**Kick-off: telescopic multi-position ladder**

Householders and light trades carry a stepladder, a leaning ladder and something makeshift for the stairs. We want one telescopic multi-ladder that does all three jobs. It is a mid-priced product: cost matters, but it must feel solid. Plan for 30,000 a year.

**Use**
- It locks as a stepladder, as a straight leaning ladder, and folded for carrying.
- On stairs, one side may stand up to 700 mm higher than the other.
- Straight, it is at least 3.7 m long. Packed, it is no longer than 1.45 m, to go in an estate car.
- The base is 600 to 750 mm wide: steady, yet able to pass a doorway.
- One person sets it up without tools, and no release needs more than 50 N.
- Mass: 13 kg at most.

**Load and life**
- It is rated at 150 kg. It carries 1,500 N on any rung, in any position, with nothing yielding. Leaning angles go down to 65 degrees.
- Any rung passes the 2,600 N rung test.
- It lasts 10,000 climbs at full load.

**Standard**
- EN 131 applies. Rung pitch is 250 to 300 mm and even throughout, clear width at the rungs is at least 280 mm, and treads are at least 20 mm deep.

**Surroundings**
- It is used outdoors in rain and stored in sheds and vans. It meets only floors, stairs and walls, so no other product sets its interfaces.

**Making**
- We are an ordinary ladder maker. We have presses, welding, machining, saws, riveting and assembly in house. Suppliers nearby do castings, mouldings, extrusions, springs, forgings, heat treatment, plating, tube and wire work, and glass-fibre profiles.

Please come back with a layout, the load cases, a making plan and an honest check against each line above.

**Design reasoning**

**What the brief turns into**

1. **The straight ladder sets the hinge load.** Leaning at 65 degrees, with about 4.04 m between supports and the climber midway, the moment is 1,500 N × cos 65° × 4.04 m / 4 = 640 N·m. Two hinges share it, 320 N·m each. Each rung must also take 1,500 N alone, and 2,600 N in test.

**Four sections, four rungs each**

2. **Two hinged halves, each telescoping.** A ladder folded at several hinges packs shorter, but its sides can't differ in length for stairs. Here a straight inner section slides in an outer one on each side of the hinge.

3. **Four rungs a section, at 280 mm pitch.** Each half runs from pivot to floor as 140 + 840 + 840 + 242 = 2,062 mm, so the straight ladder is 4.12 m. Three rungs would give only 3.0 m. Five would pack to 1.56 m; at 250 mm pitch they would fit, but would add four rungs to a ladder that is short of mass. The top rungs sit 140 mm from the pivot, so the pitch runs on over the straight hinge.

**Sliding straight rails through flared legs**

4. **The outer rail is an open channel.** Straight outer rails would give a base of about 340 mm, and a bolted-on crossbar is one more thing to fit. We flare the legs by 10 degrees below a knee: 892 mm × tan 10° = 157 mm a side. A closed tube would trap the straight inner rail at the knee. A channel lets it pass down between the legs, behind rungs that stand on the climbing face.

5. **Sections.** The inner rail is a 25 × 55 mm box with 1.5 mm sides and 2 mm front and back. At the hinge rivets it sees 320 N·m / 3,600 mm³ = 89 MPa. The channel is 64 mm deep, with 4 mm flanges and a 2 mm web. Play is 0.5 mm a side in depth. All profiles are aluminium 6061-T6.

6. **Weld, then age.** The bottom outer rung spans 513 mm between rails. Fixed at both ends, it sees 1,500 × 513 / 8 / 1,380 mm³ = 70 MPa, and 121 MPa in the rung test. A weld zone left unaged yields at about 115 MPa. So the frame is welded in T4 and aged whole, which should bring the zone to about 170 MPa.

**Rungs that work either way up**

7. Opened straight, one half stands on its head. The inner rung therefore has two treads, each level at the 16 degree lean of its half. The outer rung is a symmetrical wedge, 6 degrees from level.

**Locking the length**

8. **A J-shaped 14 mm steel pin enters the open end of an inner rung.** Spring buttons would need their own row of holes; rung ends are already there and at the right pitch. The pin's long leg slides in the top outer rung. A spring pulls it home and a small turn parks it, so one person can free the two sides in turn. Pulled clear, the spring gives 1.03 N/mm × 40 mm = 41 N.

With the pins parked, nothing else would keep an inner section from being pulled right out. So a 4 mm aluminium plate, riveted inside each inner rail, catches under the tie across the outer section's back. It does so 18 mm past the last position, beyond the pin's 8.4 mm of free height. A pull of 500 N on one plate alone presses the tie with 500 / (4 × 1.5) = 83 MPa, against about 170 MPa in its weld zone. The lowest inner rung always has an outer one in front of it, so the plates narrow no tread in use.

**Locking the angle**

9. **The lock is in the hinge.** A spreader strap helps only the stepladder, and the straight ladder loads the hinge hardest. A 6 mm block slides in slots of the outer shells and drops 7 mm into notches of the inner ones, at 2, 32 and 180 degrees. Each inner shell takes 320 N·m / 36.5 mm / 2 = 4.4 kN.

10. **The block's nose tapers 4 degrees a side.** That leads it in, and it stays put under load at a friction of 0.07 or more. It stops on a separate plate, so the spring can't wedge it between the flanks.

11. **Hinges freed one at a time.** They are too far apart for one hand. The same spring-centred plate slips a tooth under a lifted block until the halves turn. The trigger needs 53 N × 22 / 64 mm = 18 N.

12. **Hinge to rail.** The shells' tails fill the rail's bore, with three 8 mm rivets each. The worst rivet carries 6.5 kN, or 6,500 / (2 × 1.5 × 8) = 270 MPa of bearing in the rail, against about 386 MPa.

**How each family is made**

- Rails, rungs and ties: extruded and sawn. Openings in the inner rails are routed in one set-up, with round corners. Inner rungs are trimmed back to their cores, then expanded and flared in the rails.
- Outer rails: bent at 300 mm radius and drilled before welding, with holes clear of the bend.
- Hinge shells: 2.5 mm S355, drawn, trimmed, then pierced, tumbled and zinc-plated.
- Trigger and hold-off plate: blanked S355. Gussets and struts: stamped DC01. End stops: blanked from 4 mm 6061-T6.
- Lock block: 42CrMo4, blanked, hardened, ground, plated and baked.
- J-pins: bent rod with an inside radius above one diameter.
- Feet, plugs and most caps: moulded PP. Top caps, trigger caps, guide bushes and spring seats: PA6. Soles: TPE.
- Springs: coiled stainless wire.
- Stop washers on the J-pins: sawn from PA6 tube. Hinge and trigger pivots: cold-headed steel.
- Bought: 48 blind rivets of 5 mm, 12 semi-tubular rivets of 8 × 30, spring pins, shim washers and nylon spacers.

**Order of assembly**

1. Put four inner rungs into two rails; expand and flare the ends; snap in the rail plugs.
2. Stack each hinge and head its pivots, so that it holds together by itself.
3. Push the tails into both frames and rivet them.
4. Weld the outer frames and age them bare. Plastics and plated steel go on afterwards.
5. Pull soles into feet; rivet on braces, lower caps and feet.
6. Build up the J-pins. Slide the outer sections on, insert the pins, and rivet the top caps and bushes. Then rivet the end stops into the inner rails.
7. Try every position.

**Check against the brief**

- Three locked positions: met. Folded, it locks at 2 degrees, not quite flat. The locks have about 0.8 degrees of play; whether that feels solid is to be tested.
- Stairs, up to 700 mm: met in reach, 840 × cos 16° = 807 mm. Partly **missed** in between: it adjusts in steps of 269 mm, which won't suit every stair. One half needs feet that extend and lock across half that gap, and goes on the upper or lower side as the stair asks, so the ladder stands upright; they add mass. Its first step then grows to as much as 242 + 140 = 382 mm, so the other half is the one to climb.
- Straight length: met, 4.12 m. Packed length: met, about 1.28 m over hinge and soles.
- Base width: met, about 660 mm, and 660 + 2 × 140 × tan 10° = 709 mm with the stair feet right out.
- One person, 50 N: **missed** at the J-pin when it is pulled at the middle of its bend. That is 22.6 mm off its long leg's axis, and the bush guides only 16 mm, so even at a friction of 0.1 the 41 N grows to 41 / (1 − 2 × 0.1 × 22.6 / 16) = 57 N. The pin needs a grip in line with its long leg. The trigger takes 18 N before friction. Both are then to be tested.
- Mass, 13 kg: **missed**, about 15.6 kg. The eight rails alone are 7.2 kg. Thick flanges, boxed treads and closed hinge shells buy strength with it. Rails and rungs must lose 2.6 kg and all that the other changes add, with their strength worked out again.
- 1,500 N without yielding: met by calculation in the rungs, with 70 MPa against about 170 MPa at the bottom one's welds and 1,500 × 280 / 8 / 870 mm³ = 60 MPa in the inner ones' cores, and in the inner rails, with 89 MPa, these two against about 240 MPa. Not shown in the outer rails: their flanges, where the inner rails press, must be worked out. **Missed** in the hinge shells, which should yield locally at the notch and slot roots and in the arch under the outer shells' heads, by an estimated 0.01 mm or less. The shells need sheet steel that is hardened after piercing and baked after plating, strong enough to stay below yield there; warping must be checked. Thicker sheet has no room: the shells fill the rail's bore, and the lock fills the gap between them.
- 2,600 N rung test: to be tested; 121 MPa expected beside the bottom rung's welds.
- 10,000 climbs: to be tested. The slot roots are estimated at 16,000 climbs at 65 degrees, and a rough punched edge could cut that below target, so the shells are tumbled. A crack there could drop a climber, so the new sheet must also cover the usual scatter in life.
- Pitch: met between rung centres, 280 mm. Measured along the rail, the tread lies about 24 mm from the centre on inner rungs and 13 mm on outer ones, so the step where one follows the other is about 11 mm uneven: **missed** there. Taller outer rungs would worsen the climb: their treads stand 32 + 15 = 47 mm nearer the climber, so measured upright they already lie 47 × sin 16° − 11 × cos 16° = 2 mm too high on the stepladder, and 10 mm at 65 degrees. What EN 131 allows here must be checked before release. Clear width: not shown, as it is drawn at exactly 280 mm, with no margin; the frames must be widened by their making tolerance. Treads: met, about 24 mm.
- Remaining EN 131 tests: to be tested.
- Rain: profiles drain and most steel parts are zinc-plated; corrosion is to be tested.
- Cost and 30,000 a year: not costed; tooling and work time per ladder must be worked out too.

Two more weak spots remain in the height lock. The pin has 8.4 mm of free height in the rung, so a section that is lifted drops back by that much; a thicker short leg, or a sleeve on it, must take this up. And the end stops are sized for a pull by hand: an outer section let go with the ladder held upright strikes them with 4 kg × 9.81 m/s² × 0.86 m = 34 J. At 170 MPa both plates hold only 2 × 4 × 1.5 × 170 = 2,040 N and would need 17 mm to stop it, so the stops need a buffer or a wider bearing on the tie before they are tested.

The model that follows doesn't have the stair feet, the hardened hinge shells, the lighter rails and rungs or the other changes named above yet. Don't release it before the hinge shells and stair feet are put right, the end stops have held a falling section and the uneven step between rungs is cleared: people could fall. The mass must be down to 13 kg by then too.

design.py (build123d, millimetres) builds the pieces and their assembly, and ends with product, the parts list, where each made piece names the folder of its shop programs. Its other words: bodies: what moves as one, the first standing still; joins: how the copies of a body hold; joints: a tree, each at 0 in the pose drawn; stops: copies that meet at the end of a range; loops: pins that close a linkage; springs: their two ends; order: each copy with the way it comes from, and how far; show: about six seconds of the product at work; carries: the load of its use; yearly: how many are made in a year; spec: the ratings, loads, sizes and flows of such a product. Part 1 of 2:

FILE: design.py
"""Telescopic multi-position ladder, 4 x 4 rungs, standing as a stair ladder.

Each half has its origin on the hinge pivot: z runs up the rails, and -y is its climbing face.
"""
from math import acos, asin, atan2, cos, degrees, hypot, radians, sin, sqrt, tan

from build123d import *


# Ladder
PITCH, CLEAR, RUNGS = 280, 280, 4
FOLDED, STANDING, STRAIGHT = 2, 32, 180  # locked angles between the halves
OVERSWING = 1.5  # from the straight notch to the hinge's stop, so that the locks drop in and carry the load
LEAN = STANDING / 2
OFFSET, FIRST_RUNG = 34, PITCH // 2  # from the pivot to the rails' middle, and down to the top rung: the pitch runs on over the hinge
DRAWN_OUT = (3, 2)  # pitches, near and far side
PLAY, SIDE_PLAY, RUN = 0.5, 1, 0.3  # between the sliding rails, across the welded frame, and in the hinge
WALL, DRAFT = 2.5, 1  # of the mouldings
RIVET_D, RIVET_HOLE, RIVET_PASS = 5, 5.1, 5.5  # blind rivets: the holes at the tail and under the head

# Inner section
RAIL_W, RAIL_D, RAIL_R, RAIL_TOP, RAIL_END = 25, 55, 3, 58, 1197
RAIL_WALL, RAIL_FACE, BORE_R = 1.5, 2, 5  # side walls, front and back walls, and the corners that the hinge's tail bears in
BORE_W, BORE_D = RAIL_W - 2 * RAIL_WALL, RAIL_D - 2 * RAIL_FACE
CORE_WALL, CORE_FIT, BEAD, WEB_Y = 1.5, 0.2, 1, 5.7  # the core swells into the openings, and to a bead behind each wall
PLUG_IN, DRAIN_D, STUD_Z, STUD_H = 20, 3, 14, 0.8  # the plug's stud snaps into the rail's side
RAIL_X = (CLEAR + RAIL_W) / 2
RUNG_DROPS = [FIRST_RUNG + i * PITCH for i in range(RUNGS)]
CORE, CORE_R, LIP, LIP_T = 25, 6, 1.5, 1.2  # the rung's square core, and its flare on the rail
TREAD_W, TREAD_T, TREAD_Z, GRIP_R, PLUG_H = 24, 2, 24, 0.6, 12

# Outer section: origin on its top rung
CHANNEL_W, BAND_W, BAND_H = 26, 45, 1.5
FLANGE, WEB, STEP_WALL, TIE_T, BRACE_T = 4, 2, 2, 2.5, 1.5  # the flanges are sized for the soft zone at the rungs' welds
CHANNEL_D = RAIL_D + 2 * (PLAY + FLANGE)
CHANNEL_X = RAIL_X + RAIL_W / 2 + SIDE_PLAY + WEB - CHANNEL_W / 2
BAND_X = CHANNEL_W / 2 + BAND_H
CHANNEL_TOP, KNEE, KNEE_R, FLARE, LEG = 68, 190, 300, 10, 242
LOWEST = (RUNGS - 1) * PITCH
STEP_D, STEP_H, STEP_SLOPE, STEP_END = 30, 31, 10, 8  # outer rung
TIE_L, TIE_W = 310, 25
END_W, END_L, END_T, END_R, END_PLAY = 28, 32, 4, 1.5, 18  # end stop in the inner rail: it meets the rear tie so far past the last position
END_REACH, END_TOP = CHANNEL_D / 2 + TIE_T + 1.5, RUNG_DROPS[-1] + TIE_W / 2 + END_PLAY
END_RIVETS = [(16, -7), (16, -25)]  # from the rail's middle and the stop's top edge
CAP_H, CAP_HALF, CAP_RECESS = STEP_D + WALL, 32, 1
WELD, CAP_GAP = 4, 0.5  # leg of the fillets under the cap, which sits on the rung's nose and clears the flange
CAP_SIDE = [(CAP_H, 12.5, 5), (19, 17, 12), (8, CAP_HALF - 0.5, 3)]  # height over the flange, half length, radius
GUSSET_DROPS, GUSSET_IN, RIB_END, RIB_W = (43, 169), 84, (-4, -150), 12
GUSSET_CORNERS = [(-106, 14, 8), (-14, -165, 25), (24, -180, 5), (40, -180, 5), (14, -31, 5), (-12, -31, 5), (6, -112, 5), (-8, -112, 5), (-74, 14, 8)]
STRUT_IN, STRUT_DROP, STRUT_W, STRUT_TAB, STRUT_R = 52, 82, 18, 14, 2
FOOT_H, FOOT_RIVET, SOLE_T, SOLE_W, SOLE_L = 64, 46, 7, 37, 87
FOOT_SEAT, SEAT_T, FOOT_FIT = 30, 3, 0.4  # from the floor to the rail's end; the foot's deck under it
PEG_D, PEG_HEAD, PEG_Y, PEG_TAIL = 5, 6.6, 14, 18  # the sole's pegs are pulled through the deck by their tails

# Height lock
PIN_D, PIN_OUT, PIN_AXIS, STOP_D, STOP_T = 14, 13, 13, 24, 7
PIN_SHORT, PIN_LONG, PIN_PULL, PIN_HOLE, PIN_NOSE = 24, 79, 26, 15, 3  # the nose rides over the rungs' lips
PIN_Y, PIN_RISE = CHANNEL_D / 2 + PIN_AXIS, (CORE - PIN_D) / 2 + CORE_FIT - CORE_WALL  # the core's roof rests on the short leg
PIN_SPAN = hypot(PIN_Y, PIN_RISE)
BUSH_D, BUSH_RIM, BUSH_FLANGE, BUSH_GUIDE, BUSH_L = 21, 24, 1.5, 16, 38  # 0.5 clear of the raw rung's walls
LUG_W, LUG_T, LUG_Y = 12, 2, STEP_D - STEP_WALL - PIN_AXIS  # the bush's lug is riveted to the rung's nose
PIN_SPRING = dict(wire=1.4, outer=17.4, active_coils=8, free_length=62, fitted_length=BUSH_L - BUSH_GUIDE + PIN_PULL)
SHIM_D, SHIM_T, CROSS_D, CROSS_L, STOP_BORE = 20, 1, 3, 20, PIN_D + 0.2
BUSH_X = STEP_END + BUSH_FLANGE - BAND_X
SHIM_X = BUSH_X - BUSH_L - PIN_PULL
CROSS_PINS = [(SHIM_X - SHIM_T - CROSS_D / 2, 0), (STOP_T / 2, PIN_SPAN)]  # behind the shim, and inside the stop washer
RELIEF_D, RELIEF_DEPTH = 8, 4  # in the long leg, behind the bush's rivet: room for its mandrel's head until it is set

# Hinge: it lies flat about the pivot; angles run from the rail's foot toward its climbing face
HEAD_R, COVER_R, NECK, ARCH_R, RIM_R = 40, 44.5, 40, 15, 5  # the inner shells' head, and the outer shells' before its rim is trimmed off
SHOULDER = [(-36, 2), (-49.5, -7.5)]  # of the inner shells; just past straight it meets the ends of the outer shells' rims
INNER_JIG, OUTER_JIG = ((-37, -48), 6), ((-47, -42), 4)  # holes: place, diameter
SHELL_T, TAIL_END, RIM_GAP, JOGGLE = 2.5, 125, 0.2, (47.5, 54)  # the joggle runs round the pivot
SHELL_TURN = 8  # the inner shell is drawn as it lies in the die, turned so that a side punch trims its seam and clears its tail
STACK, TAIL_W = BORE_W - 0.4, BORE_D - 0.3  # two shells, rim to rim, plug the rail
FRONT, BACK = -OFFSET - TAIL_W / 2, -OFFSET + TAIL_W / 2
OUTER_GAP = STACK - 2 * SHELL_T
TAIL_RIVETS = [(15 - OFFSET, -70), (15 - OFFSET, -97), (-15 - OFFSET, -97)]
TAIL_D, TAIL_HOLE = 8, 8.2  # the rivets pass rail and shells with this room
TAIL_L, TAIL_BORE, TAIL_BORE_L = 30, 6, 6  # they are semi-tubular, and solid where they are sheared
PIVOT_D, PIVOT_FIT, PIVOT_TAIL, TRIGGER_D, TRIGGER_TAIL = 12, 0.1, 9, 6, 4.5  # shoulder rivets
PIVOT, TRIGGER_PIVOT = (PIVOT_D, PIVOT_TAIL, 14, 2.5), (TRIGGER_D, TRIGGER_TAIL, 8, 1.5)  # with their heads
LOCK_ANGLE, NOTCH_R, LIFT = 33, HEAD_R - 7, 9
NOTCHES = [-LOCK_ANGLE - a for a in (FOLDED, STANDING, STRAIGHT)]
BLOCK_T, BLOCK_EAR, BLOCK_L, TANG_L, TANG_W = 6, 12, 23, 15, 7.5
TAPER, ROOT_GAP, BLOCK_FIT = 4, 1.5, 0.2  # the block's nose is self-locking under load; it stops clear of the roots and flanks of notch and slot, so it can't wedge
FINGER_R, FINGER_X, FINGER_PLAY = 3.5, 11.5, 0.3  # the trigger's finger in the block's window
LOCK_SPRING = dict(wire=1.4, outer=13, active_coils=9, free_length=41, fitted_length=28)
SEAT_R = NOTCH_R + BLOCK_L + LOCK_SPRING["fitted_length"]
SEAT_FOOT, SEAT_PEGS, SEAT_PEG_D = -88, [(-46.5, -81), (-32, -78)], 4  # the seat's pegs stand in both outer shells
TRIGGER_T, TRIGGER_R, TRIGGER_ANGLE, TRIGGER_GAP = 4, 52, 58, (-46, -16)
SLEEVE_D, SLEEVE_L, TONGUE_W, TONGUE_L = 10, 6, 6, 20
STAKE_AT, STAKE_R, STAKE_IN = 14, 2.5, 1  # the cap is heat-staked into a notch of the tongue
TONGUE, TONGUE_TILT, THUMB_W, THUMB_L, THUMB_T, THUMB_FLARE = (-71.5, -50), 6, 26, 42, 10, 3
PLATE_T, PLATE_R, TOOTH_R, TOOTH_W = 1.5, HEAD_R - 0.5, HEAD_R + 1.2, 3  # hold-off plate
PLATE_TURN, PLATE_STOP, SEAM, SEAM_ENDS = 7, 10, PLATE_T + 0.5, (8, -2)  # pushed aside, and at the ends of the seam that it runs in
WINDOW_ANGLE, WINDOW_R, WINDOW_L, WINDOW_W = -135, 19, 22, 9.2  # its spring's window
PLATE_SPRING = dict(wire=1.6, outer=14, active_coils=5, free_length=29, fitted_length=18.8)  # it holds the plate against the block's drag

# The steps that the far feet stand on; they are no part of the ladder or of its mass
STAIR_W, STAIR_RUN, STAIR_H, STAIR_AT = 950, 240, PITCH * cos(radians(LEAN)), (-40, 550)

BASE = (Align.CENTER, Align.CENTER, Align.MIN)
START, HANGING, STANDS = (Align.MIN, Align.CENTER), (Align.CENTER, Align.MAX), (Align.CENTER, Align.MIN)
CAP_PLANE = Plane(origin=(0, 0, 0), x_dir=(0, 0, 1), z_dir=(1, 0, 0))


def polar(r, angle):
    return Vector(-r * sin(radians(angle)), -r * cos(radians(angle)))


def ray(angle):
    """A hinge frame whose x runs out from the pivot."""
    return Rot(0, 0, -90 - angle)


def spread(drop):
    """How far the flange's middle has flared out, so far below the top outer rung."""
    return max(drop - KNEE, 0) * tan(radians(FLARE))


def leg(drop):
    """A frame on the right outer rail, with z up the rail."""
    return Pos(spread(drop), 0, -drop) * Rot(0, -FLARE * (drop > KNEE), 0)


def rounded(corners):
    """An outline through corners (x, y, radius)."""
    with BuildSketch() as outline:
        Polygon(*[(x, y) for x, y, r in corners], align=None)
        for x, y, r in corners:
            if r:
                fillet(outline.vertices().sort_by_distance((x, y))[0], r)
    return outline.sketch


def handed(piece, side):
    return piece if side > 0 else mirror(piece, Plane.YZ)


def mirrored(place, side):
    p, x, z = place.position, place.x_axis.direction, place.z_axis.direction
    return Plane((side * p.X, p.Y, p.Z), (x.X, side * x.Y, side * x.Z), (side * z.X, z.Y, z.Z)).location


# Inner section

STUD = Pos(-RAIL_W / 2, 0, STUD_Z) * Rot(90, -90, 0)  # above the rail's lower end, z pointing out


def rail_section():
    with BuildSketch() as section:
        RectangleRounded(RAIL_W, RAIL_D, RAIL_R)
        RectangleRounded(BORE_W, BORE_D, BORE_R, mode=Mode.SUBTRACT)
    return section.sketch


def make_inner_rail():
    with BuildPart() as rail:
        with BuildSketch(Plane.XY.offset(-RAIL_END)):
            add(rail_section())
        extrude(amount=RAIL_END - RAIL_TOP)
        with BuildSketch(Plane.YZ):
            with Locations([(0, -drop) for drop in RUNG_DROPS]):
                RectangleRounded(CORE + 2 * CORE_FIT, CORE + 2 * CORE_FIT, CORE_R + CORE_FIT)
            with Locations([(y, z - END_TOP) for y, z in END_RIVETS]):  # through both walls, so that one rail serves either side
                Circle(RIVET_HOLE / 2)
            with Locations([(y + OFFSET, z) for y, z in TAIL_RIVETS]):
                Circle(TAIL_HOLE / 2)
        extrude(amount=RAIL_W, both=True, mode=Mode.SUBTRACT)
        with Locations(Pos(0, 0, -RAIL_END) * STUD):
            Hole(TAIL_HOLE / 2, RAIL_WALL + 1)
    return rail.part


def core_outline(grown):
    return RectangleRounded(CORE + 2 * grown, CORE + 2 * grown, CORE_R + grown, mode=Mode.PRIVATE)


def core_section():
    return core_outline(0) - core_outline(-CORE_WALL)


def inner_rung_section():
    """Two treads, so that one is level whichever way up the half is; each closes a box with its two webs."""
    with BuildSketch() as section:
        for y in (WEB_Y, -WEB_Y):
            with Locations((y, (CORE - CORE_WALL) / 2)):
                Rectangle(CORE_WALL, TREAD_Z + y * tan(radians(LEAN)) - (CORE - CORE_WALL + TREAD_T) / 2, align=STANDS)
        with Locations(Pos(0, TREAD_Z) * Rot(0, 0, LEAN)):
            Rectangle(TREAD_W, TREAD_T, align=HANGING)
            with Locations((TREAD_W / 2, -1.2), (-TREAD_W / 2, -1.2)):
                Circle(1.8)
            with GridLocations(4, 0, 5, 1):
                Circle(GRIP_R)
        mirror(about=Plane.XZ)
        add(core_section())
    return section.sketch


def make_inner_rung(straight_end=0):
    """With straight_end: as it is before its ends are expanded and flared."""
    with BuildPart() as rung:
        with BuildSketch(Plane.YZ):
            add(inner_rung_section())
        extrude(amount=CLEAR / 2)
        if straight_end:
            with BuildSketch(Plane.YZ.offset(CLEAR / 2)):
                add(core_section())
            extrude(amount=RAIL_W + straight_end)
        else:
            beads = [(RAIL_WALL, CORE_FIT), (RAIL_WALL + 1, BEAD), (RAIL_WALL + 3, BEAD), (RAIL_WALL + 5, CORE_FIT)]
            swaged = [(0, CORE_FIT), *beads, *[(RAIL_W - x, grown) for x, grown in reversed(beads)], (RAIL_W + LIP_T, CORE_FIT)]
            lip = [(RAIL_W, LIP), (RAIL_W + LIP_T / 3, LIP), (RAIL_W + LIP_T, 0)]
            for rows, inset, mode in ((swaged[:-1] + [(RAIL_W, CORE_FIT)], 0, Mode.ADD), (lip, 0, Mode.ADD), (swaged, CORE_WALL, Mode.SUBTRACT)):
                for x, grown in rows:
                    with BuildSketch(Plane.YZ.offset(CLEAR / 2 + x)):
                        add(core_outline(grown - inset))
                loft(ruled=True, mode=mode)
        mirror(about=Plane.YZ)
    return rung.part


def make_end_stop():
    """Riveted inside the inner rail, it reaches back under the outer section's rear tie."""
    with BuildPart() as stop:
        with BuildSketch(Plane.YZ):
            with Locations((END_REACH, 0)):
                RectangleRounded(END_W, END_L, END_R, align=(Align.MAX, Align.MAX))
            with Locations(END_RIVETS):
                Circle(RIVET_PASS / 2, mode=Mode.SUBTRACT)
        extrude(amount=END_T / 2, both=True)
    return stop.part


def make_rail_plug(drained=True):
    with BuildPart() as plug:
        with BuildSketch():
            RectangleRounded(RAIL_W, RAIL_D, RAIL_R)
        extrude(amount=-PLUG_H, taper=DRAFT)
        fillet(plug.edges().group_by(Axis.Z)[0], 2.5)
        with BuildSketch():
            RectangleRounded(BORE_W - 0.1, BORE_D - 0.1, BORE_R)
        extrude(amount=PLUG_IN, taper=0.5)
        with BuildPart(STUD * Pos(0, 0, STUD_H - RAIL_WALL)):
            Cylinder(TAIL_HOLE / 2 - RUN, 2 * STUD_H, align=(Align.CENTER, Align.CENTER, Align.MAX))
            split(bisect_by=Plane(STUD * Pos(0, 0, STUD_H - RAIL_WALL) * Rot(-15, 0, 0)), keep=Keep.BOTTOM)
        with BuildSketch(Plane.XY.offset(PLUG_IN)):
            RectangleRounded(BORE_W - 4, BORE_D - 4, BORE_R - 2)
        extrude(amount=WALL - PLUG_IN - PLUG_H, taper=0.5, mode=Mode.SUBTRACT)
        if drained:  # for rain that gets in past the hinge
            Hole(DRAIN_D / 2)
    return plug.part


# Outer section

def channel_section():
    """The band along the web clears the flared rungs and the hinge rivets."""
    x, y, band = CHANNEL_W / 2, CHANNEL_D / 2, BAND_W / 2
    side = [(x + BAND_H, band + 0.5, 2), (x, band + 3, 2), (x, y, 3), (-x, y, 0.8), (-x, y - FLANGE, 0.8),
            (x - WEB, y - FLANGE, 1), (x - WEB, band + 2, 0), (x + BAND_H - WEB, band - 0.5, 0)]
    return rounded(side + [(u, -v, r) for u, v, r in reversed(side)])


FLOOR_POINT = leg(LOWEST + LEG)
CHANNEL_HOLES = [  # on the outer face, z pointing out; diameter
    (Pos(BAND_X, 0, PIN_RISE) * Rot(0, 90, 0), PIN_HOLE),
    (FLOOR_POINT * Pos(BAND_X, 0, FOOT_RIVET) * Rot(0, 90, 0), RIVET_HOLE),
    (leg(LOWEST + STRUT_DROP) * Pos(0, CHANNEL_D / 2) * Rot(-90, 0, 0), RIVET_PASS),
    *[(leg(LOWEST + drop) * Pos(0, -CHANNEL_D / 2) * Rot(90, 0, 0), RIVET_PASS) for drop in GUSSET_DROPS]]


def make_outer_rail(side):
    with BuildPart() as rail:
        with BuildLine() as path:
            FilletPolyline((0, 0, CHANNEL_TOP), (0, 0, -KNEE), (FLOOR_POINT * Pos(0, 0, FOOT_SEAT)).position, radius=KNEE_R)
        with BuildSketch(Plane.XY.offset(CHANNEL_TOP)):
            add(channel_section())
        sweep(path=path.line)
        for place, d in CHANNEL_HOLES:
            with Locations(place):
                Hole(d / 2, FLANGE + 1)
    return handed(rail.part, side)


def wedge(width, height, slope, r):
    """A round-nosed trapezoid; x is the height over the flange."""
    nose = width / 2 - height * tan(radians(slope))
    return rounded([(0, -width / 2, 0), (height, -nose, r), (height, nose, r), (0, width / 2, 0)])


def outer_rung_section():
    with BuildSketch() as section:
        add(wedge(STEP_H, STEP_D, STEP_SLOPE, 4))
        fillet(section.vertices().group_by(Axis.X)[0], 2.5)
        offset(amount=-STEP_WALL, mode=Mode.SUBTRACT)
        with Locations([(x, s * (STEP_H / 2 - x * tan(radians(STEP_SLOPE)))) for x in range(6, STEP_D, 6) for s in (1, -1)]):
            Circle(GRIP_R)
    return section.sketch


def outer_rung_holes(level):
    """Places on the rung's faces, z pointing out: the caps' rivets in front, the braces' behind."""
    x = CHANNEL_X + spread(level * PITCH)
    front = [Pos(s * x, -STEP_D) * Rot(90, 0, 0) for s in (1, -1)]
    back = [Pos(s * (x - inset), 0) * Rot(-90, 0, 0) for inset in (GUSSET_IN, STRUT_IN) for s in (1, -1)]
    return front + back * (level == RUNGS - 1)


def make_outer_rung(level):
    end = Pos(CHANNEL_X + STEP_END, 0, level * PITCH) * leg(level * PITCH)
    with BuildPart() as rung:
        with BuildSketch(Plane(origin=(0, 0, 0), x_dir=(0, -1, 0), z_dir=(1, 0, 0))):
            add(outer_rung_section())
        extrude(amount=end.position.X + STEP_H)
        split(bisect_by=Plane(end * Plane.YZ.location), keep=Keep.BOTTOM)
        mirror(about=Plane.YZ)
        with Locations(outer_rung_holes(level)):
            Hole(RIVET_HOLE / 2, STEP_WALL + 1)
    return rung.part


def make_rear_tie():
    with BuildPart() as tie:
        with BuildSketch(Plane.YZ):
            RectangleRounded(TIE_T, TIE_W, 0.5, align=START)
        extrude(amount=TIE_L / 2, both=True)
    return tie.part


def cap_body(skew, inset=0):
    """The rung cap's outside, or the room inside it; it stands over the flange, and leans with the rail."""
    side = [*CAP_SIDE, (-5, CAP_HALF + 0.3, 0)]
    with BuildPart() as body:
        with BuildSketch(CAP_PLANE):
            add(rounded(side + [(h, -z, r) for h, z, r in reversed(side)]))
            if inset:
                offset(amount=-inset, mode=Mode.REPLACE)
        extrude(amount=CHANNEL_W, both=True)
        with BuildSketch(Plane.XY.offset(CAP_GAP)):
            Rectangle(CHANNEL_W - 2 * inset, 4 * CAP_HALF, rotation=skew)
        extrude(amount=2 * CAP_H, taper=DRAFT, mode=Mode.INTERSECT)
        if not inset:
            fillet(body.edges().filter_by(Axis.X, reverse=True).filter_by(lambda e: e.center().Z > 1), 1.5)
            with Locations((0, 0, CAP_H)):
                Hole(6.5, CAP_RECESS)
    return body.part


def make_rung_cap(side, top=False):
    """It covers the rung's end, and its inner wall straddles the welds."""
    skew = 0 if top else FLARE
    with BuildPart() as cap:
        add(cap_body(skew))
        add(cap_body(skew, WALL), mode=Mode.SUBTRACT)
        with BuildSketch(CAP_PLANE):
            add(wedge(STEP_H + 1.6, STEP_D, STEP_SLOPE, 3))
            add(wedge(STEP_H + 2 * WELD + 3, WELD + 3, 45, 0))
        extrude(amount=-CHANNEL_W, mode=Mode.SUBTRACT)
        if top:
            with BuildSketch(CAP_PLANE):
                add(wedge(PIN_D + 1.6, PIN_AXIS + PIN_D / 2 + 0.4, DRAFT, PIN_D / 2))
            extrude(amount=CHANNEL_W, mode=Mode.SUBTRACT)
        with Locations((0, 0, CAP_H)):
            Hole(RIVET_PASS / 2, WALL + 1)
    return handed(cap.part, side)


GUSSET_HOLES = [(-GUSSET_IN, 0), *[(drop * tan(radians(FLARE)), -drop) for drop in GUSSET_DROPS]]
RIB = Vector(RIB_END) - Vector(GUSSET_HOLES[0])
RIB_PLACE = Pos(Vector(RIB_END) - RIB / 2) * Rot(0, 0, degrees(atan2(RIB.Y, RIB.X)))

def make_gusset(side):
    """It lies inside the front flange; its rib rises by one flange to meet the rung."""
    with BuildPart() as gusset:
        with BuildSketch():
            add(rounded(GUSSET_CORNERS))
        extrude(amount=BRACE_T)
        for z, mode in ((BRACE_T, Mode.ADD), (0, Mode.SUBTRACT)):
            for rise, width in ((0, RIB_W + 2 * FLANGE), (FLANGE, RIB_W)):
                with BuildSketch(Plane.XY.offset(z + rise)), Locations(RIB_PLACE):
                    SlotCenterToCenter(RIB.length, width)
            loft(ruled=True, mode=mode)
        with Locations(GUSSET_HOLES[0]):
            Hole(RIVET_PASS / 2)
        with Locations(GUSSET_HOLES[1:]):
            Hole(RIVET_HOLE / 2)
    return handed(gusset.part, side)


STRUT_DX = STRUT_IN + STRUT_DROP * tan(radians(FLARE))
STRUT_L, STRUT_RISE = hypot(STRUT_DX, STRUT_DROP), CHANNEL_D - FLANGE - BRACE_T


def make_strut():
    """From the back of the lowest rung to the inside of the rear flange."""
    with BuildPart() as strut:
        with BuildSketch(Plane.XZ):
            with BuildLine():
                z = BRACE_T / 2
                FilletPolyline((-STRUT_W / 2, z), (STRUT_TAB, z), (STRUT_L - STRUT_TAB, z + STRUT_RISE),
                               (STRUT_L + STRUT_W / 2, z + STRUT_RISE), radius=STRUT_R + z)
            trace(line_width=BRACE_T)
        extrude(amount=STRUT_W, both=True)
        with BuildSketch():
            SlotCenterPoint((STRUT_L / 2, 0), (0, 0), STRUT_W)
            with Locations((0, 0), (STRUT_L, 0)):
                Circle(RIVET_HOLE / 2, mode=Mode.SUBTRACT)
        extrude(amount=CHANNEL_D, mode=Mode.INTERSECT)
    return strut.part


SOCKET_W, SOCKET_D, SOCKET_X = CHANNEL_W + BAND_H + FOOT_FIT, CHANNEL_D + FOOT_FIT, BAND_H / 2
PEGS = [(SOCKET_X, s * PEG_Y) for s in (1, -1)]
FOOT_GRIP = WEB + WALL + 0.7
FOOT_HOLE = Pos(BAND_X - WEB + FOOT_GRIP, 0, FOOT_RIVET) * Rot(0, 90, 0)


def floor(height):
    """A plane parallel to the floor, in the frame of the right leg's floor point."""
    up = (Rot(0, FLARE, 0) * Rot(LEAN, 0, 0)).z_axis.direction
    return Plane(origin=(SOCKET_X, 0, (height - up.X * SOCKET_X) / up.Z), x_dir=Vector(0, up.Z, -up.Y).cross(up), z_dir=up)


def pad(rows, r):
    """A loft through level sections: height, width, length."""
    with BuildPart() as body:
        for height, w, l in rows:
            with BuildSketch(floor(height)):
                RectangleRounded(w, l, r)
        loft(ruled=True)
    return body.part

def foot_body():
    with BuildPart() as body:
        with BuildSketch(Plane.XY.offset(FOOT_H + 20)), Locations((SOCKET_X, 0)):
            RectangleRounded(SOCKET_W + 2 * WALL + 0.2, SOCKET_D + 2 * WALL + 0.2, 3.5)
        extrude(amount=-FOOT_H - 30, taper=-0.5)
        split(bisect_by=floor(SOLE_T + 1))
        split(bisect_by=floor(FOOT_H), keep=Keep.BOTTOM)
        add(pad([(SOLE_T, SOLE_W, SOLE_L), (22, SOLE_W - 0.6, SOLE_L - 2), (32, SOLE_W - 5, SOLE_L - 18)], 6))
        with BuildSketch(Plane.XY.offset(FOOT_SEAT)), Locations((SOCKET_X, 0)):
            RectangleRounded(SOCKET_W, SOCKET_D, 1)
        extrude(amount=FOOT_H, taper=-0.5, mode=Mode.SUBTRACT)
    return body.part


def foot_room():  # cored out from below
    with BuildPart() as room:
        add(pad([(SOLE_T, SOLE_W - 5, SOLE_L - 5), (21, SOLE_W - 6, SOLE_L - 7), (27, SOLE_W - 9, SOLE_L - 18)], 3.5))
        with BuildSketch(Plane.XY.offset(FOOT_SEAT - SEAT_T)), Locations((SOCKET_X, 0)):
            RectangleRounded(SOCKET_W, SOCKET_D, 3)
        extrude(amount=-FOOT_SEAT, taper=-0.5)
        with BuildSketch(Plane.XY.offset(FOOT_SEAT - SEAT_T)), Locations((SOCKET_X, 0)):
            RectangleRounded(SOLE_W, SOCKET_D + 2 * WALL, 1)
        extrude(amount=FOOT_H, taper=-DRAFT, mode=Mode.SUBTRACT)
        split(bisect_by=floor(SOLE_T))
    return room.part


def make_foot(side, drilled=True):
    with BuildPart() as foot:
        add(foot_body())
        add(foot_room(), mode=Mode.SUBTRACT)
        with Locations(Pos(0, 0, FOOT_SEAT)), Locations(PEGS):
            Hole((PEG_D + RUN) / 2, SEAT_T + 1)
        if drilled:
            with Locations(FOOT_HOLE):
                Hole(RIVET_PASS / 2, 2 * WALL)
    return handed(foot.part, side)


def make_sole(side):
    with BuildPart() as sole:
        add(pad([(0, SOLE_W - 1, SOLE_L - 1), (SOLE_T, SOLE_W, SOLE_L)], 6))
        add(pad([(SOLE_T, SOLE_W - 4.6, SOLE_L - 4.6), (SOLE_T + 5, SOLE_W - 4.9, SOLE_L - 4.9)], 3.5))
        add(pad([(SOLE_T - 2, SOLE_W - 12, SOLE_L - 12), (SOLE_T + 6, SOLE_W - 11, SOLE_L - 11)], 2), mode=Mode.SUBTRACT)
        with BuildPart():
            with Locations(PEGS):
                Cone(PEG_HEAD / 2 + RUN, PEG_HEAD / 2, FOOT_SEAT - SEAT_T - RUN, align=BASE)
                Cylinder(PEG_D / 2, FOOT_SEAT, align=BASE)
                with Locations((0, 0, FOOT_SEAT)):
                    Cone(PEG_HEAD / 2, PEG_D / 3, PEG_D, align=BASE)
                with Locations((0, 0, FOOT_SEAT + PEG_D)):
                    Cone(PEG_D / 3, PEG_D / 4, PEG_TAIL, align=BASE)
            split(bisect_by=floor(SOLE_T - 3))
        with BuildSketch(Plane(floor(0).location * Plane.YZ.location)), GridLocations(9, 0, 8, 1):
            Rectangle(2.4, 2.4, rotation=45)
        extrude(amount=SOLE_W, both=True, mode=Mode.SUBTRACT)
    return handed(sole.part, side)


# Height lock: x = 0 on the outer rail's web

RELIEF = Pos(-BAND_X, -PIN_D / 2) * Rot(90, 0, 0)


def make_j_pin():
    with BuildPart() as pin:
        with BuildLine() as path:
            Line((-PIN_LONG, 0), (PIN_OUT, 0))
            JernArc((PIN_OUT, 0), (1, 0), PIN_SPAN / 2, 180)
            Line((PIN_OUT, PIN_SPAN), (-PIN_SHORT, PIN_SPAN))
        with BuildSketch(Plane.YZ.offset(-PIN_LONG)):
            Circle(PIN_D / 2)
        sweep(path=path.line)
        chamfer(pin.faces().filter_by(GeomType.PLANE).edges(), PIN_NOSE)
        with Locations(CROSS_PINS):
            Hole(CROSS_D / 2)
        with Locations(RELIEF):
            Hole(RELIEF_D / 2, RELIEF_DEPTH)
            with Locations(Pos(0, 0, -RELIEF_DEPTH) * Rot(180, 0, 0)):
                Cone(RELIEF_D / 2, 0, 0.3 * RELIEF_D, align=BASE, mode=Mode.SUBTRACT)
    return pin.part


BUSH_HOLE = Pos(0, -LUG_Y, BUSH_FLANGE + STEP_END) * Rot(90, 0, 0)


def make_guide_bush(drilled=True):
    """Its sleeve ends the pin's pull before the spring is solid; its hollow lug takes the rivet's tail."""
    with BuildPart() as bush:
        with BuildSketch():
            Circle(BUSH_RIM / 2)
            RectangleRounded(LUG_W + 2, LUG_Y + 1.5, 2, align=HANGING)
        extrude(amount=BUSH_FLANGE)
        with BuildSketch(Plane.XY.offset(BUSH_FLANGE)):
            RectangleRounded(LUG_W, LUG_Y, 1.5, align=HANGING)
        extrude(amount=BUSH_GUIDE - BUSH_FLANGE, taper=0.6)
        with BuildSketch(Plane.XY.offset(BUSH_FLANGE)):
            Circle(BUSH_D / 2)
        extrude(amount=BUSH_L - BUSH_FLANGE, taper=0.6)
        with BuildSketch(Plane.XY.offset(BUSH_GUIDE)):
            Circle(PIN_SPRING["outer"] / 2 + 0.25)
        extrude(amount=BUSH_L, taper=-0.5, mode=Mode.SUBTRACT)
        with BuildSketch():
            Circle(PIN_D / 2 + RUN)
        extrude(amount=BUSH_GUIDE, taper=0.5, mode=Mode.SUBTRACT)
        with BuildSketch():
            RectangleRounded(LUG_W - 2 * LUG_T, LUG_Y - LUG_T + 0.1, 0.5, align=HANGING)
        extrude(amount=BUSH_GUIDE - LUG_T, taper=0.5, mode=Mode.SUBTRACT)
        if drilled:
            with Locations(BUSH_HOLE):
                Hole(RIVET_HOLE / 2, LUG_T + 1)
    return bush.part


STOP_HOLE = Pos(STOP_D / 2, 0, STOP_T / 2) * Rot(0, 90, 0)


def make_stop_washer():
    with BuildPart() as washer:
        add(make_ring(STOP_D, STOP_BORE, STOP_T))
        with Locations(STOP_HOLE):
            Hole(CROSS_D / 2)
    return washer.part


def make_ring(outer, bore, length):
    with BuildPart() as ring:
        Cylinder(outer / 2, length, align=BASE)
        Hole(bore / 2)
    return ring.part


def make_spring(sizes):
    return make_ring(sizes["outer"], sizes["outer"] - 2 * sizes["wire"], sizes["fitted_length"])


# Hinge

def shell_outline(inner):
    """Head, neck and tail in plan; the tail's round nose leads it into the rail."""
    head_r = HEAD_R if inner else COVER_R
    tangent = polar(head_r, degrees(atan2(-FRONT, NECK) + acos(head_r / hypot(FRONT, NECK))))
    corners = [((FRONT, -NECK), 25), ((FRONT, -TAIL_END), 10), ((BACK, -TAIL_END), 10), ((BACK, -head_r), ARCH_R)]
    with BuildSketch() as outline:
        Polygon((0, 0), *(SHOULDER if inner else [tangent]), (FRONT, -NECK), (FRONT, -TAIL_END), (BACK, -TAIL_END), (BACK, -NECK / 2), align=None)
        Circle(head_r)
        for corner, r in corners + [((-head_r, 0), 6), (SHOULDER[1], 10)] * inner:
            fillet(outline.vertices().sort_by_distance(corner)[0], r)
    return outline.sketch


def pan(inner, inset=0, above=-RIM_GAP / 2):
    """The outside of a shell as pressed, or the room in it; z = 0 where two shells meet. The inner shell's head steps in between the outer ones."""
    with BuildPart() as body:
        with BuildSketch(Plane.XY.offset(inset - STACK / 2)):
            add(shell_outline(inner))
            if inset:
                offset(amount=-inset, mode=Mode.REPLACE)
        extrude(amount=STACK / 2 - inset + above)
        if inner:
            with BuildSketch(Plane.YZ):
                low, high = -STACK / 2, RUN - OUTER_GAP / 2
                add(rounded([(0, high, 0), (JOGGLE[0], high, 8), (JOGGLE[1], low, 8), (150, low, 0), (150, -20, 0), (0, -20, 0)]))
                if inset:
                    offset(amount=inset)
                split(bisect_by=Plane.YZ)
            revolve(axis=Axis.Z, mode=Mode.SUBTRACT)
        walls = body.faces().filter_by(lambda f: abs(f.normal_at().Z) < 0.01)
        fillet(walls.edges().filter_by(lambda e: max(v.Z for v in e.vertices()) < -1), RIM_R - inset)
    return body.part


def wedge_seat(length):
    """A notch or slot for the block, x from its nose: the flanks close in as the nose does."""
    def half(x):
        return (BLOCK_T + BLOCK_FIT) / 2 + (x - HEAD_R + NOTCH_R) * tan(radians(TAPER))
    mouth = HEAD_R - NOTCH_R
    side = [(-ROOT_GAP, half(-ROOT_GAP), 1.2), (mouth, half(mouth), 0), (length, half(mouth), 0.8)]
    return rounded(side + [(x, -y, r) for x, y, r in reversed(side)])


WINDOW = ray(WINDOW_ANGLE) * Pos(WINDOW_R, 0)


def shell_holes(inner):
    """What is pierced after pressing."""
    with BuildSketch() as holes:
        with Locations(TAIL_RIVETS):
            Circle(TAIL_HOLE / 2)
        jig, jig_d = INNER_JIG if inner else OUTER_JIG
        with Locations(jig):
            Circle(jig_d / 2)
        if inner:
            Circle((PIVOT_D + PIVOT_FIT) / 2)
            with Locations(WINDOW):
                RectangleRounded(WINDOW_W, WINDOW_L, 1.5)
        else:
            Circle(PIVOT_TAIL / 2 + 0.05)
            with Locations(polar(TRIGGER_R, TRIGGER_ANGLE)):
                Circle(TRIGGER_TAIL / 2 + 0.05)
            with Locations(ray(LOCK_ANGLE) * Pos(NOTCH_R, 0)):
                add(wedge_seat(BLOCK_EAR + LIFT + 0.4))
            with Locations(SEAT_PEGS):
                Circle(SEAT_PEG_D / 2 + 0.1)
    return holes.sketch


def make_outer_shell(side):
    """Its rim is trimmed off round the head, and cut back where the trigger comes out."""
    root, tip = (Vector(x, -y).rotate(Axis.Z, OVERSWING) for x, y in SHOULDER)
    with BuildPart() as shell:
        add(pan(False))
        add(pan(False, SHELL_T), mode=Mode.SUBTRACT)
        with BuildSketch() as trim:
            Polygon(root, 2 * tip - root, (-60, 60), (60, 60), (60, -60), (BACK + ARCH_R, -60), (BACK - 10, -NECK), align=None)
            offset(shell_outline(False), -RIM_R - 0.5, mode=Mode.SUBTRACT)
            for corner in (root, (BACK - 3, -NECK - 6)):
                fillet(trim.vertices().sort_by_distance(corner)[0], 4)
        extrude(amount=-STACK, mode=Mode.SUBTRACT)
        with BuildSketch(Plane.YZ.offset(-OFFSET)), Locations((TRIGGER_GAP[0], 0)):
            RectangleRounded(TRIGGER_GAP[1] - TRIGGER_GAP[0], TRIGGER_T + 1, 1.2, align=START)
        extrude(amount=-OFFSET, mode=Mode.SUBTRACT)
        extrude(shell_holes(False), STACK, dir=(0, 0, -1), mode=Mode.SUBTRACT)
    return handed(shell.part, -side)


def make_inner_shell(side):
    """Round the head its rim stops short, and leaves a seam for the hold-off plate."""
    with BuildPart() as shell:
        with Locations(Rot(0, 0, SHELL_TURN)):
            add(pan(True))
            add(pan(True, SHELL_T), mode=Mode.SUBTRACT)
        with BuildSketch():
            Circle(HEAD_R + 1)
            with Locations(SEAM_ENDS):
                Rectangle(TAIL_END, TAIL_END, align=Align.MAX, mode=Mode.SUBTRACT)
        extrude(amount=-SEAM / 2, mode=Mode.SUBTRACT)
        with BuildSketch(Rot(0, 0, SHELL_TURN)):
            add(shell_holes(True))
            with Locations([ray(a) * Pos(NOTCH_R, 0) for a in NOTCHES]):
                add(wedge_seat(BLOCK_EAR))
        extrude(amount=-STACK, mode=Mode.SUBTRACT)
    return handed(shell.part, -side)


def make_spring_seat():
    """Its pegs hold it against the lock spring from the moment the pivots are set."""
    seat = ray(LOCK_ANGLE) * Pos(SEAT_R, 0)
    front, corner, back = ((seat * Pos(x, y)).position for x, y in ((0, -9.5), (0, 7), (-12, 7)))
    outline = rounded([(front.X, front.Y, 1), (front.X, SEAT_FOOT, 4), (-25, SEAT_FOOT, 4), (-25, back.Y, 4), (back.X, back.Y, 3), (corner.X, corner.Y, 0.4)])
    with BuildPart() as spacer:
        extrude(outline, OUTER_GAP / 2 - 0.1, dir=(0, 0, 1), taper=0.5)
        with BuildSketch(Plane.XY.offset(WALL / 2)):
            offset(outline, -WALL)
        extrude(amount=OUTER_GAP, taper=-0.5, mode=Mode.SUBTRACT)
        with Locations(SEAT_PEGS):
            Cone(SEAT_PEG_D / 2 + 0.1, SEAT_PEG_D / 2, STACK / 2 - RUN, align=BASE)
        mirror(about=Plane.XY)
    return spacer.part


def make_hold_off_plate():
    """Its spring centres a tooth over each notch. The lifted block rests on it; the arriving block pushes it aside, either way, and lands on the edge beside it."""
    with BuildPart() as plate:
        with BuildSketch():
            Circle(PLATE_R)
            for turn in (PLATE_STOP, -PLATE_STOP):
                with Locations(Rot(0, 0, turn - SHELL_TURN) * Pos(SEAM_ENDS)):
                    Rectangle(TAIL_END, TAIL_END, align=Align.MAX, mode=Mode.SUBTRACT)
            Circle(HEAD_R - SHELL_T - 1)
            with Locations([ray(a) for a in (*NOTCHES, (NOTCHES[0] + NOTCHES[1]) / 2)]):
                Rectangle(TOOTH_R, TOOTH_W + 2 * BLOCK_T + 2, align=START, mode=Mode.SUBTRACT)
            Circle(NOTCH_R)
            with Locations([ray(a) for a in NOTCHES]):
                RectangleRounded(TOOTH_R, TOOTH_W, 0.5, align=START)
            Circle((PIVOT_D + RUN) / 2, mode=Mode.SUBTRACT)
            with Locations(WINDOW):
                RectangleRounded(PLATE_SPRING["outer"] + 4.4, WINDOW_L, 0.8, mode=Mode.SUBTRACT)
        extrude(amount=PLATE_T / 2, both=True)
    return plate.part


NOSE_T = BLOCK_T - 2 * (HEAD_R - NOTCH_R) * tan(radians(TAPER))


def make_lock_block(ground=True):
    """Its ears ride in the outer shells' slots, the trigger enters its window, and its tang guides the spring."""
    with BuildPart() as block:
        with BuildSketch() as outline:
            Rectangle(BLOCK_EAR, STACK, align=START)
            Rectangle(BLOCK_L, OUTER_GAP - 2 * RUN, align=START)
            Rectangle(BLOCK_L + TANG_L, TANG_W, align=START)
            fillet(outline.vertices().group_by(Axis.X)[-1], 2.5)
            fillet(outline.vertices().filter_by(lambda v: v.X < BLOCK_L + 1), 0.6)
            with Locations((FINGER_X, 0)):
                RectangleRounded(2 * FINGER_R + FINGER_PLAY, 2 * FINGER_R + FINGER_PLAY, 1.5, mode=Mode.SUBTRACT)
        extrude(amount=BLOCK_T / 2, both=True)
        if ground:
            for s in (1, -1):
                split(bisect_by=Plane(Pos(0, 0, s * NOSE_T / 2) * Rot(0, 90 - s * (90 + TAPER), 0)), keep=Keep.BOTTOM)
    return block.part


TRIGGER_AT = polar(TRIGGER_R, TRIGGER_ANGLE)
FINGER_AT = polar(NOTCH_R + FINGER_X, LOCK_ANGLE)
FINGER = FINGER_AT - TRIGGER_AT
TONGUE_PLACE = Pos(TONGUE) * Rot(0, 0, -TONGUE_TILT)


def trigger_turn(lift):
    out = FINGER.dot(polar(1, LOCK_ANGLE))
    return degrees(asin((out + lift) / FINGER.length) - asin(out / FINGER.length))


def make_trigger():
    """Pulled away from the rail, its finger lifts the block out of the notch. The finger fills the window, so the lock spring holds the trigger at rest."""
    elbow = (TONGUE_PLACE * Pos(1, 5)).position
    with BuildPart() as trigger:
        with BuildSketch():
            for tip, r in ((FINGER_AT, 2.2), (elbow, 4)):
                with BuildSketch(mode=Mode.PRIVATE) as arm:
                    with Locations(TRIGGER_AT):
                        Circle(5)
                    with Locations(tip):
                        Circle(r)
                    make_hull()
                add(arm.sketch)
            with Locations(FINGER_AT):
                Circle(FINGER_R)
            with Locations(TONGUE_PLACE * Pos(0, 5)):
                RectangleRounded(TONGUE_W, TONGUE_L + 5, 1, align=HANGING)
            with Locations(TONGUE_PLACE * Pos(TONGUE_W / 2 + STAKE_R - STAKE_IN, -STAKE_AT)):
                Circle(STAKE_R, mode=Mode.SUBTRACT)
            with Locations(TRIGGER_AT):
                Circle(7.5)
                Circle((TRIGGER_D + RUN) / 2, mode=Mode.SUBTRACT)
        extrude(amount=TRIGGER_T / 2, both=True)
    return trigger.part


def thumb_side(inset=0):
    """What lies under the trigger cap's face, which flares out at its end."""
    face = THUMB_T / 2 - inset
    return rounded([(5, face, 0), (9 - THUMB_L, face, 8), (-9 - THUMB_L, face + 2 * THUMB_FLARE, 0), (-9 - THUMB_L, -THUMB_T, 0), (5, -THUMB_T, 0)])


def thumb_body():
    """The trigger cap's outside: z = 0 through the tongue, y up the rail."""
    with BuildPart() as body:
        with BuildSketch(Plane.XY.offset(-THUMB_T / 2)):
            RectangleRounded(THUMB_W, THUMB_L, 3, align=HANGING)
        extrude(amount=2 * THUMB_T, taper=DRAFT)
        with BuildSketch(Plane.YZ):
            add(thumb_side())
        extrude(amount=THUMB_W, both=True, mode=Mode.INTERSECT)
        walls = body.faces().filter_by(lambda f: abs(f.normal_at().Z) < 0.1)
        fillet(walls.edges().filter_by(lambda e: min(v.Z for v in e.vertices()) > 0), 1.2)
        with Locations(Pos(0, 2 - THUMB_L / 2, THUMB_T / 2)), GridLocations(0, 10, 1, 3):
            Box(16, 2.5, 1.2, mode=Mode.SUBTRACT)
    return body.part


def tongue_socket():
    with BuildPart() as socket:
        with BuildSketch(Plane.XZ):
            Rectangle(TRIGGER_T - 0.08, TONGUE_W - 0.08)
        extrude(amount=TONGUE_L + 0.5)
    return socket.part


def make_trigger_cap(staked=True):
    with BuildPart() as cap:
        add(thumb_body())
        with BuildPart(mode=Mode.SUBTRACT):  # open at the end, for a fingertip
            with BuildSketch(Plane.XY.offset(-THUMB_T / 2)):
                with Locations((0, -2)):
                    RectangleRounded(THUMB_W - 4, THUMB_L + 4, 1.5, align=HANGING)
                RectangleRounded(TRIGGER_T + 4, 2 * TONGUE_L + 5, 2, mode=Mode.SUBTRACT)
            extrude(amount=2 * THUMB_T, taper=DRAFT)
            with BuildSketch(Plane.YZ):
                add(thumb_side(2.2))
            extrude(amount=THUMB_W, both=True, mode=Mode.INTERSECT)
        split(bisect_by=Plane(Pos(0, -TONGUE_L - 3, -THUMB_T / 2) * Rot(-26, 0, 0)))
        add(tongue_socket(), mode=Mode.SUBTRACT)
        if staked:
            for face, mode in ((TONGUE_W / 2, Mode.ADD), (THUMB_T / 2, Mode.SUBTRACT)):
                with BuildSketch(Plane.YZ), Locations((-STAKE_AT, -face)):
                    with Locations((0, STAKE_IN - STAKE_R)):
                        Circle(STAKE_R)
                    Rectangle(2 * STAKE_R, STAKE_R, align=STANDS, mode=Mode.INTERSECT)
                extrude(amount=TRIGGER_T / 2, both=True, mode=mode)
    return cap.part


def make_pivot(d, tail, head, head_h):
    """A rivet with two shoulders, both ends headed over."""
    with BuildPart() as pivot:
        Cylinder(d / 2, OUTER_GAP / 2, align=BASE)
        Cylinder(tail / 2, STACK / 2, align=BASE)
        with Locations((0, 0, STACK / 2)):
            Cylinder(head / 2, head_h, align=BASE)
        fillet(pivot.edges().sort_by(Axis.Z)[-1], head_h - 0.5)
        mirror(about=Plane.XY)
    return pivot.part

def make_rivet(d, grip, head, tail, blind=False):
    """A bought rivet as set, dimpled in its tail or, if blind, hollow in its head; head and tail are (diameter, height)."""
    with BuildPart() as rivet:
        with Locations((0, 0, -grip)):
            Cylinder(d / 2, grip, align=BASE)
        Cylinder(head[0] / 2, head[1], align=BASE)
        with Locations((0, 0, -grip - tail[1])):
            Cylinder(tail[0] / 2, tail[1], align=BASE)
        rims = rivet.edges().filter_by(GeomType.CIRCLE).sort_by(Axis.Z)
        fillet([rims[0], rims[-1]], head[1] - 0.2)
        with Locations((0, 0, head[1] if blind else -grip - tail[1])):
            Hole(d / 3.5, 1.5)
    return rivet.part


def make_blind_rivet(grip):
    return make_rivet(RIVET_D, grip, (10.5, 1.6), (7, 3), blind=True)


def make_tail_rivet():
    """Its tubular end is rolled over in a squeezer, with less force than its shank bears across the hollow hinge tail."""
    with BuildPart() as rivet:
        add(make_rivet(TAIL_D, RAIL_W, (15.5, 1.2), (12, 1.5)))
        with Locations((0, 0, -TAIL_L)):
            Hole(TAIL_BORE / 2, TAIL_BORE_L)
    return rivet.part


def make_steps():
    with BuildPart() as steps:
        Box(STAIR_W, 3 * STAIR_RUN, STAIR_H / 2, align=BASE)
        Box(STAIR_W, STAIR_RUN, STAIR_H, align=BASE)
    return steps.part


# Places
APEX = (RUNG_DROPS[-1] + LOWEST + LEG) * cos(radians(LEAN)) - OFFSET * sin(radians(LEAN))
NEAR, FAR = HALVES = [Pos(0, 0, APEX) * Rot(0, 0, turn) * Rot(-LEAN, 0, 0) for turn in (0, 180)]
INNER = [half * Pos(0, -OFFSET) for half in HALVES]
OUTER = [inner * Pos(0, 0, -RUNG_DROPS[out]) for inner, out in zip(INNER, DRAWN_OUT)]
SIDES = (1, -1)
RAILS = [inner * Pos(s * RAIL_X, 0) for inner in INNER for s in SIDES]
NEAR_HINGES = [NEAR * Pos(s * RAIL_X, 0) * Plane.YZ.location for s in SIDES]
FAR_HINGES = [FAR * Pos(-s * RAIL_X, 0) * Plane.YZ.location for s in SIDES]
LOCK_AXES = [outer * Pos(s * (CHANNEL_X + BAND_X), -PIN_Y) * Rot(0, 90 - 90 * s, 0) for outer in OUTER for s in SIDES]

LOCKS = [axis * Rot(s * degrees(atan2(PIN_RISE, PIN_Y)), 0, 0) for axis, s in zip(LOCK_AXES, 2 * SIDES)]
INWARD, OVER = Rot(0, -90, 0), Rot(0, 180, 0)


def on_rail(side, place=Pos()):
    """A place on the right outer rail, or its mirror image on the left one, in both halves."""
    return [outer * mirrored(Pos(CHANNEL_X, 0) * place, side) for outer in OUTER]


def on_rails(place):
    return [p for pair in zip(on_rail(1, place), on_rail(-1, place)) for p in pair]


def on_flange(drop, y=0, x=0):
    """z points out of the climbing face, y up."""
    return Pos(spread(drop) + x, -CHANNEL_D / 2 - y, -drop) * Rot(90, 0, 0)


def both(z, thickness):
    """Two pieces, their outer faces z each side of a hinge's middle."""
    return [Pos(0, 0, -z), Pos(0, 0, z - thickness)]


if __name__ == "__main__":
    def lay(piece, places):
        return [place * piece for place in places]

    def rungs_at(level):
        return [outer * Pos(0, -CHANNEL_D / 2, -level * PITCH) for outer in OUTER]

    strut_places = [outer * Pos(s * (CHANNEL_X + spread(LOWEST) - STRUT_IN), -CHANNEL_D / 2, -LOWEST)
                    * Rot(0, degrees(atan2(STRUT_DROP, s * STRUT_DX)), 0) * Rot(-90, 0, 0) for outer in OUTER for s in SIDES]
    cap_rivets = [p for i in range(RUNGS) for p in on_rails(on_flange(i * PITCH, CAP_H - CAP_RECESS))]
    brace_rivets = [p for inset in (GUSSET_IN, STRUT_IN) for p in on_rails(on_flange(LOWEST, -BRACE_T, -inset) * Rot(180, 0, 0))]
    assembly = Compound(children=[
        *lay(make_inner_rail(), RAILS),  # Inner rail
        *lay(make_inner_rung(), [inner * Pos(0, 0, -drop) for inner in INNER for drop in RUNG_DROPS]),  # Inner rung
        *lay(make_rail_plug(), [rail * Pos(0, 0, -RAIL_END) for rail in RAILS]),  # Rail plug
        *lay(make_end_stop(), [inner * Pos(s * (CLEAR - END_T) / 2, 0, -END_TOP) for inner in INNER for s in SIDES]),  # End stop
        *lay(make_outer_rail(1), on_rail(1)),  # Right outer rail
        *lay(make_outer_rail(-1), on_rail(-1)),  # Left outer rail
        *lay(make_outer_rung(0), rungs_at(0)),  # Top outer rung
        *lay(make_outer_rung(1), rungs_at(1)),  # Second outer rung
        *lay(make_outer_rung(2), rungs_at(2)),  # Third outer rung
        *lay(make_outer_rung(3), rungs_at(3)),  # Bottom outer rung
        *lay(make_rear_tie(), [outer * Pos(0, CHANNEL_D / 2) for outer in OUTER]),  # Rear tie
        *lay(make_rung_cap(1, top=True), [p * Rot(0, 0, 180 * (i % 2)) for i, p in enumerate(on_rails(on_flange(0)))]),  # Top rung cap
        *lay(make_rung_cap(1), [p for i in range(1, RUNGS) for p in on_rail(1, on_flange(i * PITCH))]),  # Right rung cap
        *lay(make_rung_cap(-1), [p for i in range(1, RUNGS) for p in on_rail(-1, on_flange(i * PITCH))]),  # Left rung cap
        *lay(make_gusset(1), on_rail(1, on_flange(LOWEST, -FLANGE - BRACE_T))),  # Right gusset
        *lay(make_gusset(-1), on_rail(-1, on_flange(LOWEST, -FLANGE - BRACE_T))),  # Left gusset
        *lay(make_strut(), strut_places),  # Strut
        *lay(make_foot(1), on_rail(1, FLOOR_POINT)),  # Right foot
        *lay(make_foot(-1), on_rail(-1, FLOOR_POINT)),  # Left foot
        *lay(make_sole(1), on_rail(1, FLOOR_POINT)),  # Right sole
        *lay(make_sole(-1), on_rail(-1, FLOOR_POINT)),  # Left sole
        *lay(make_blind_rivet(FLANGE + BRACE_T), [p for place, d in CHANNEL_HOLES[2:] for p in on_rails(place)]),  # Rail rivet
        *lay(make_blind_rivet(STEP_WALL + BRACE_T), cap_rivets[4:] + brace_rivets),  # Rung rivet
        *lay(make_blind_rivet(WALL - CAP_RECESS + STEP_WALL + LUG_T), cap_rivets[:4]),  # Bush rivet
        *lay(make_blind_rivet(FOOT_GRIP), on_rails(FLOOR_POINT * FOOT_HOLE)),  # Foot rivet
        *lay(make_blind_rivet(RAIL_WALL + END_T),
             [inner * Pos(s * (CLEAR / 2 - END_T), y, z - END_TOP) * Rot(0, -90 * s, 0) for inner in INNER for s in SIDES for y, z in END_RIVETS]),  # Stop rivet
        *lay(make_j_pin(), LOCKS),  # J-pin
        *lay(make_guide_bush(), [axis * Pos(BUSH_X, 0) * INWARD for axis in LOCK_AXES]),  # Guide bush
        *lay(make_spring(PIN_SPRING), [lock * Pos(BUSH_X - BUSH_GUIDE, 0) * INWARD for lock in LOCKS]),  # Pin spring
        *lay(make_ring(SHIM_D, PIN_D + 0.1, SHIM_T), [lock * Pos(SHIM_X, 0) * INWARD for lock in LOCKS]),  # Shim washer
        *lay(make_ring(CROSS_D, 1.8, CROSS_L), [lock * Pos(x, y, -CROSS_L / 2) for x, y in CROSS_PINS for lock in LOCKS]),  # Cross pin
        *lay(make_stop_washer(), [lock * Pos(STOP_T, PIN_SPAN) * INWARD for lock in LOCKS]),  # Stop washer
        *lay(make_outer_shell(1), [h * OVER for h in NEAR_HINGES]),  # Right outer shell
        *lay(make_outer_shell(-1), NEAR_HINGES),  # Left outer shell
        *lay(make_inner_shell(1), [h * Rot(0, 0, -SHELL_TURN) * OVER for h in FAR_HINGES]),  # Right inner shell
        *lay(make_inner_shell(-1), [h * Rot(0, 0, -SHELL_TURN) for h in FAR_HINGES]),  # Left inner shell
        *lay(make_spring_seat(), NEAR_HINGES),  # Spring seat
        *lay(make_pivot(*PIVOT), NEAR_HINGES),  # Pivot
        *lay(make_lock_block(), [h * ray(LOCK_ANGLE) * Pos(NOTCH_R, 0) * Rot(90, 0, 0) for h in NEAR_HINGES]),  # Lock block
        *lay(make_spring(LOCK_SPRING), [h * ray(LOCK_ANGLE) * Pos(SEAT_R, 0) * INWARD for h in NEAR_HINGES]),  # Lock spring
        *lay(make_hold_off_plate(), [h * Rot(0, 0, PLATE_TURN) for h in FAR_HINGES]),  # Hold-off plate
        *lay(make_spring(PLATE_SPRING), [h * WINDOW * Pos(0, WINDOW_L / 2) * Rot(90, 0, 0) for h in FAR_HINGES]),  # Plate spring
        *lay(make_trigger(), NEAR_HINGES),  # Trigger
        *lay(make_trigger_cap(), [h * TONGUE_PLACE * INWARD for h in NEAR_HINGES]),  # Trigger cap
        *lay(make_ring(SLEEVE_D, TRIGGER_D + 0.2, SLEEVE_L), [h * Pos(TRIGGER_AT) * p for h in NEAR_HINGES for p in both(OUTER_GAP / 2, SLEEVE_L)]),  # Trigger sleeve
        *lay(make_pivot(*TRIGGER_PIVOT), [h * Pos(TRIGGER_AT) for h in NEAR_HINGES]),  # Trigger pivot
        *lay(make_tail_rivet(),
             [half * Pos(s * (RAIL_X + RAIL_W / 2), y, z) * Rot(0, 90 * s, 0) for half in HALVES for s in SIDES for y, z in TAIL_RIVETS]),  # Tail rivet
        Pos(STAIR_AT) * make_steps(),  # Steps-1
    ])


def copies(name, *numbers):
    return [f"{name}-{n}" for n in numbers]


def put(names, way, travel):
    return {"put": names, "from": list(way), "travel": travel}


def axes(place):
    return place.x_axis.direction, place.y_axis.direction, place.z_axis.direction


def at(place, x=0, y=0, z=0):
    return list((place * Pos(x, y, z)).position)


RATED = 1500  # newtons: 150 kg to EN 131
X = Vector(1, 0, 0)
ALUMINIUM = {"material": "aluminium 6061-T6", "finish": "aluminium"}
STEEL = {"material": "structural steel S355", "finish": "zinc steel"}
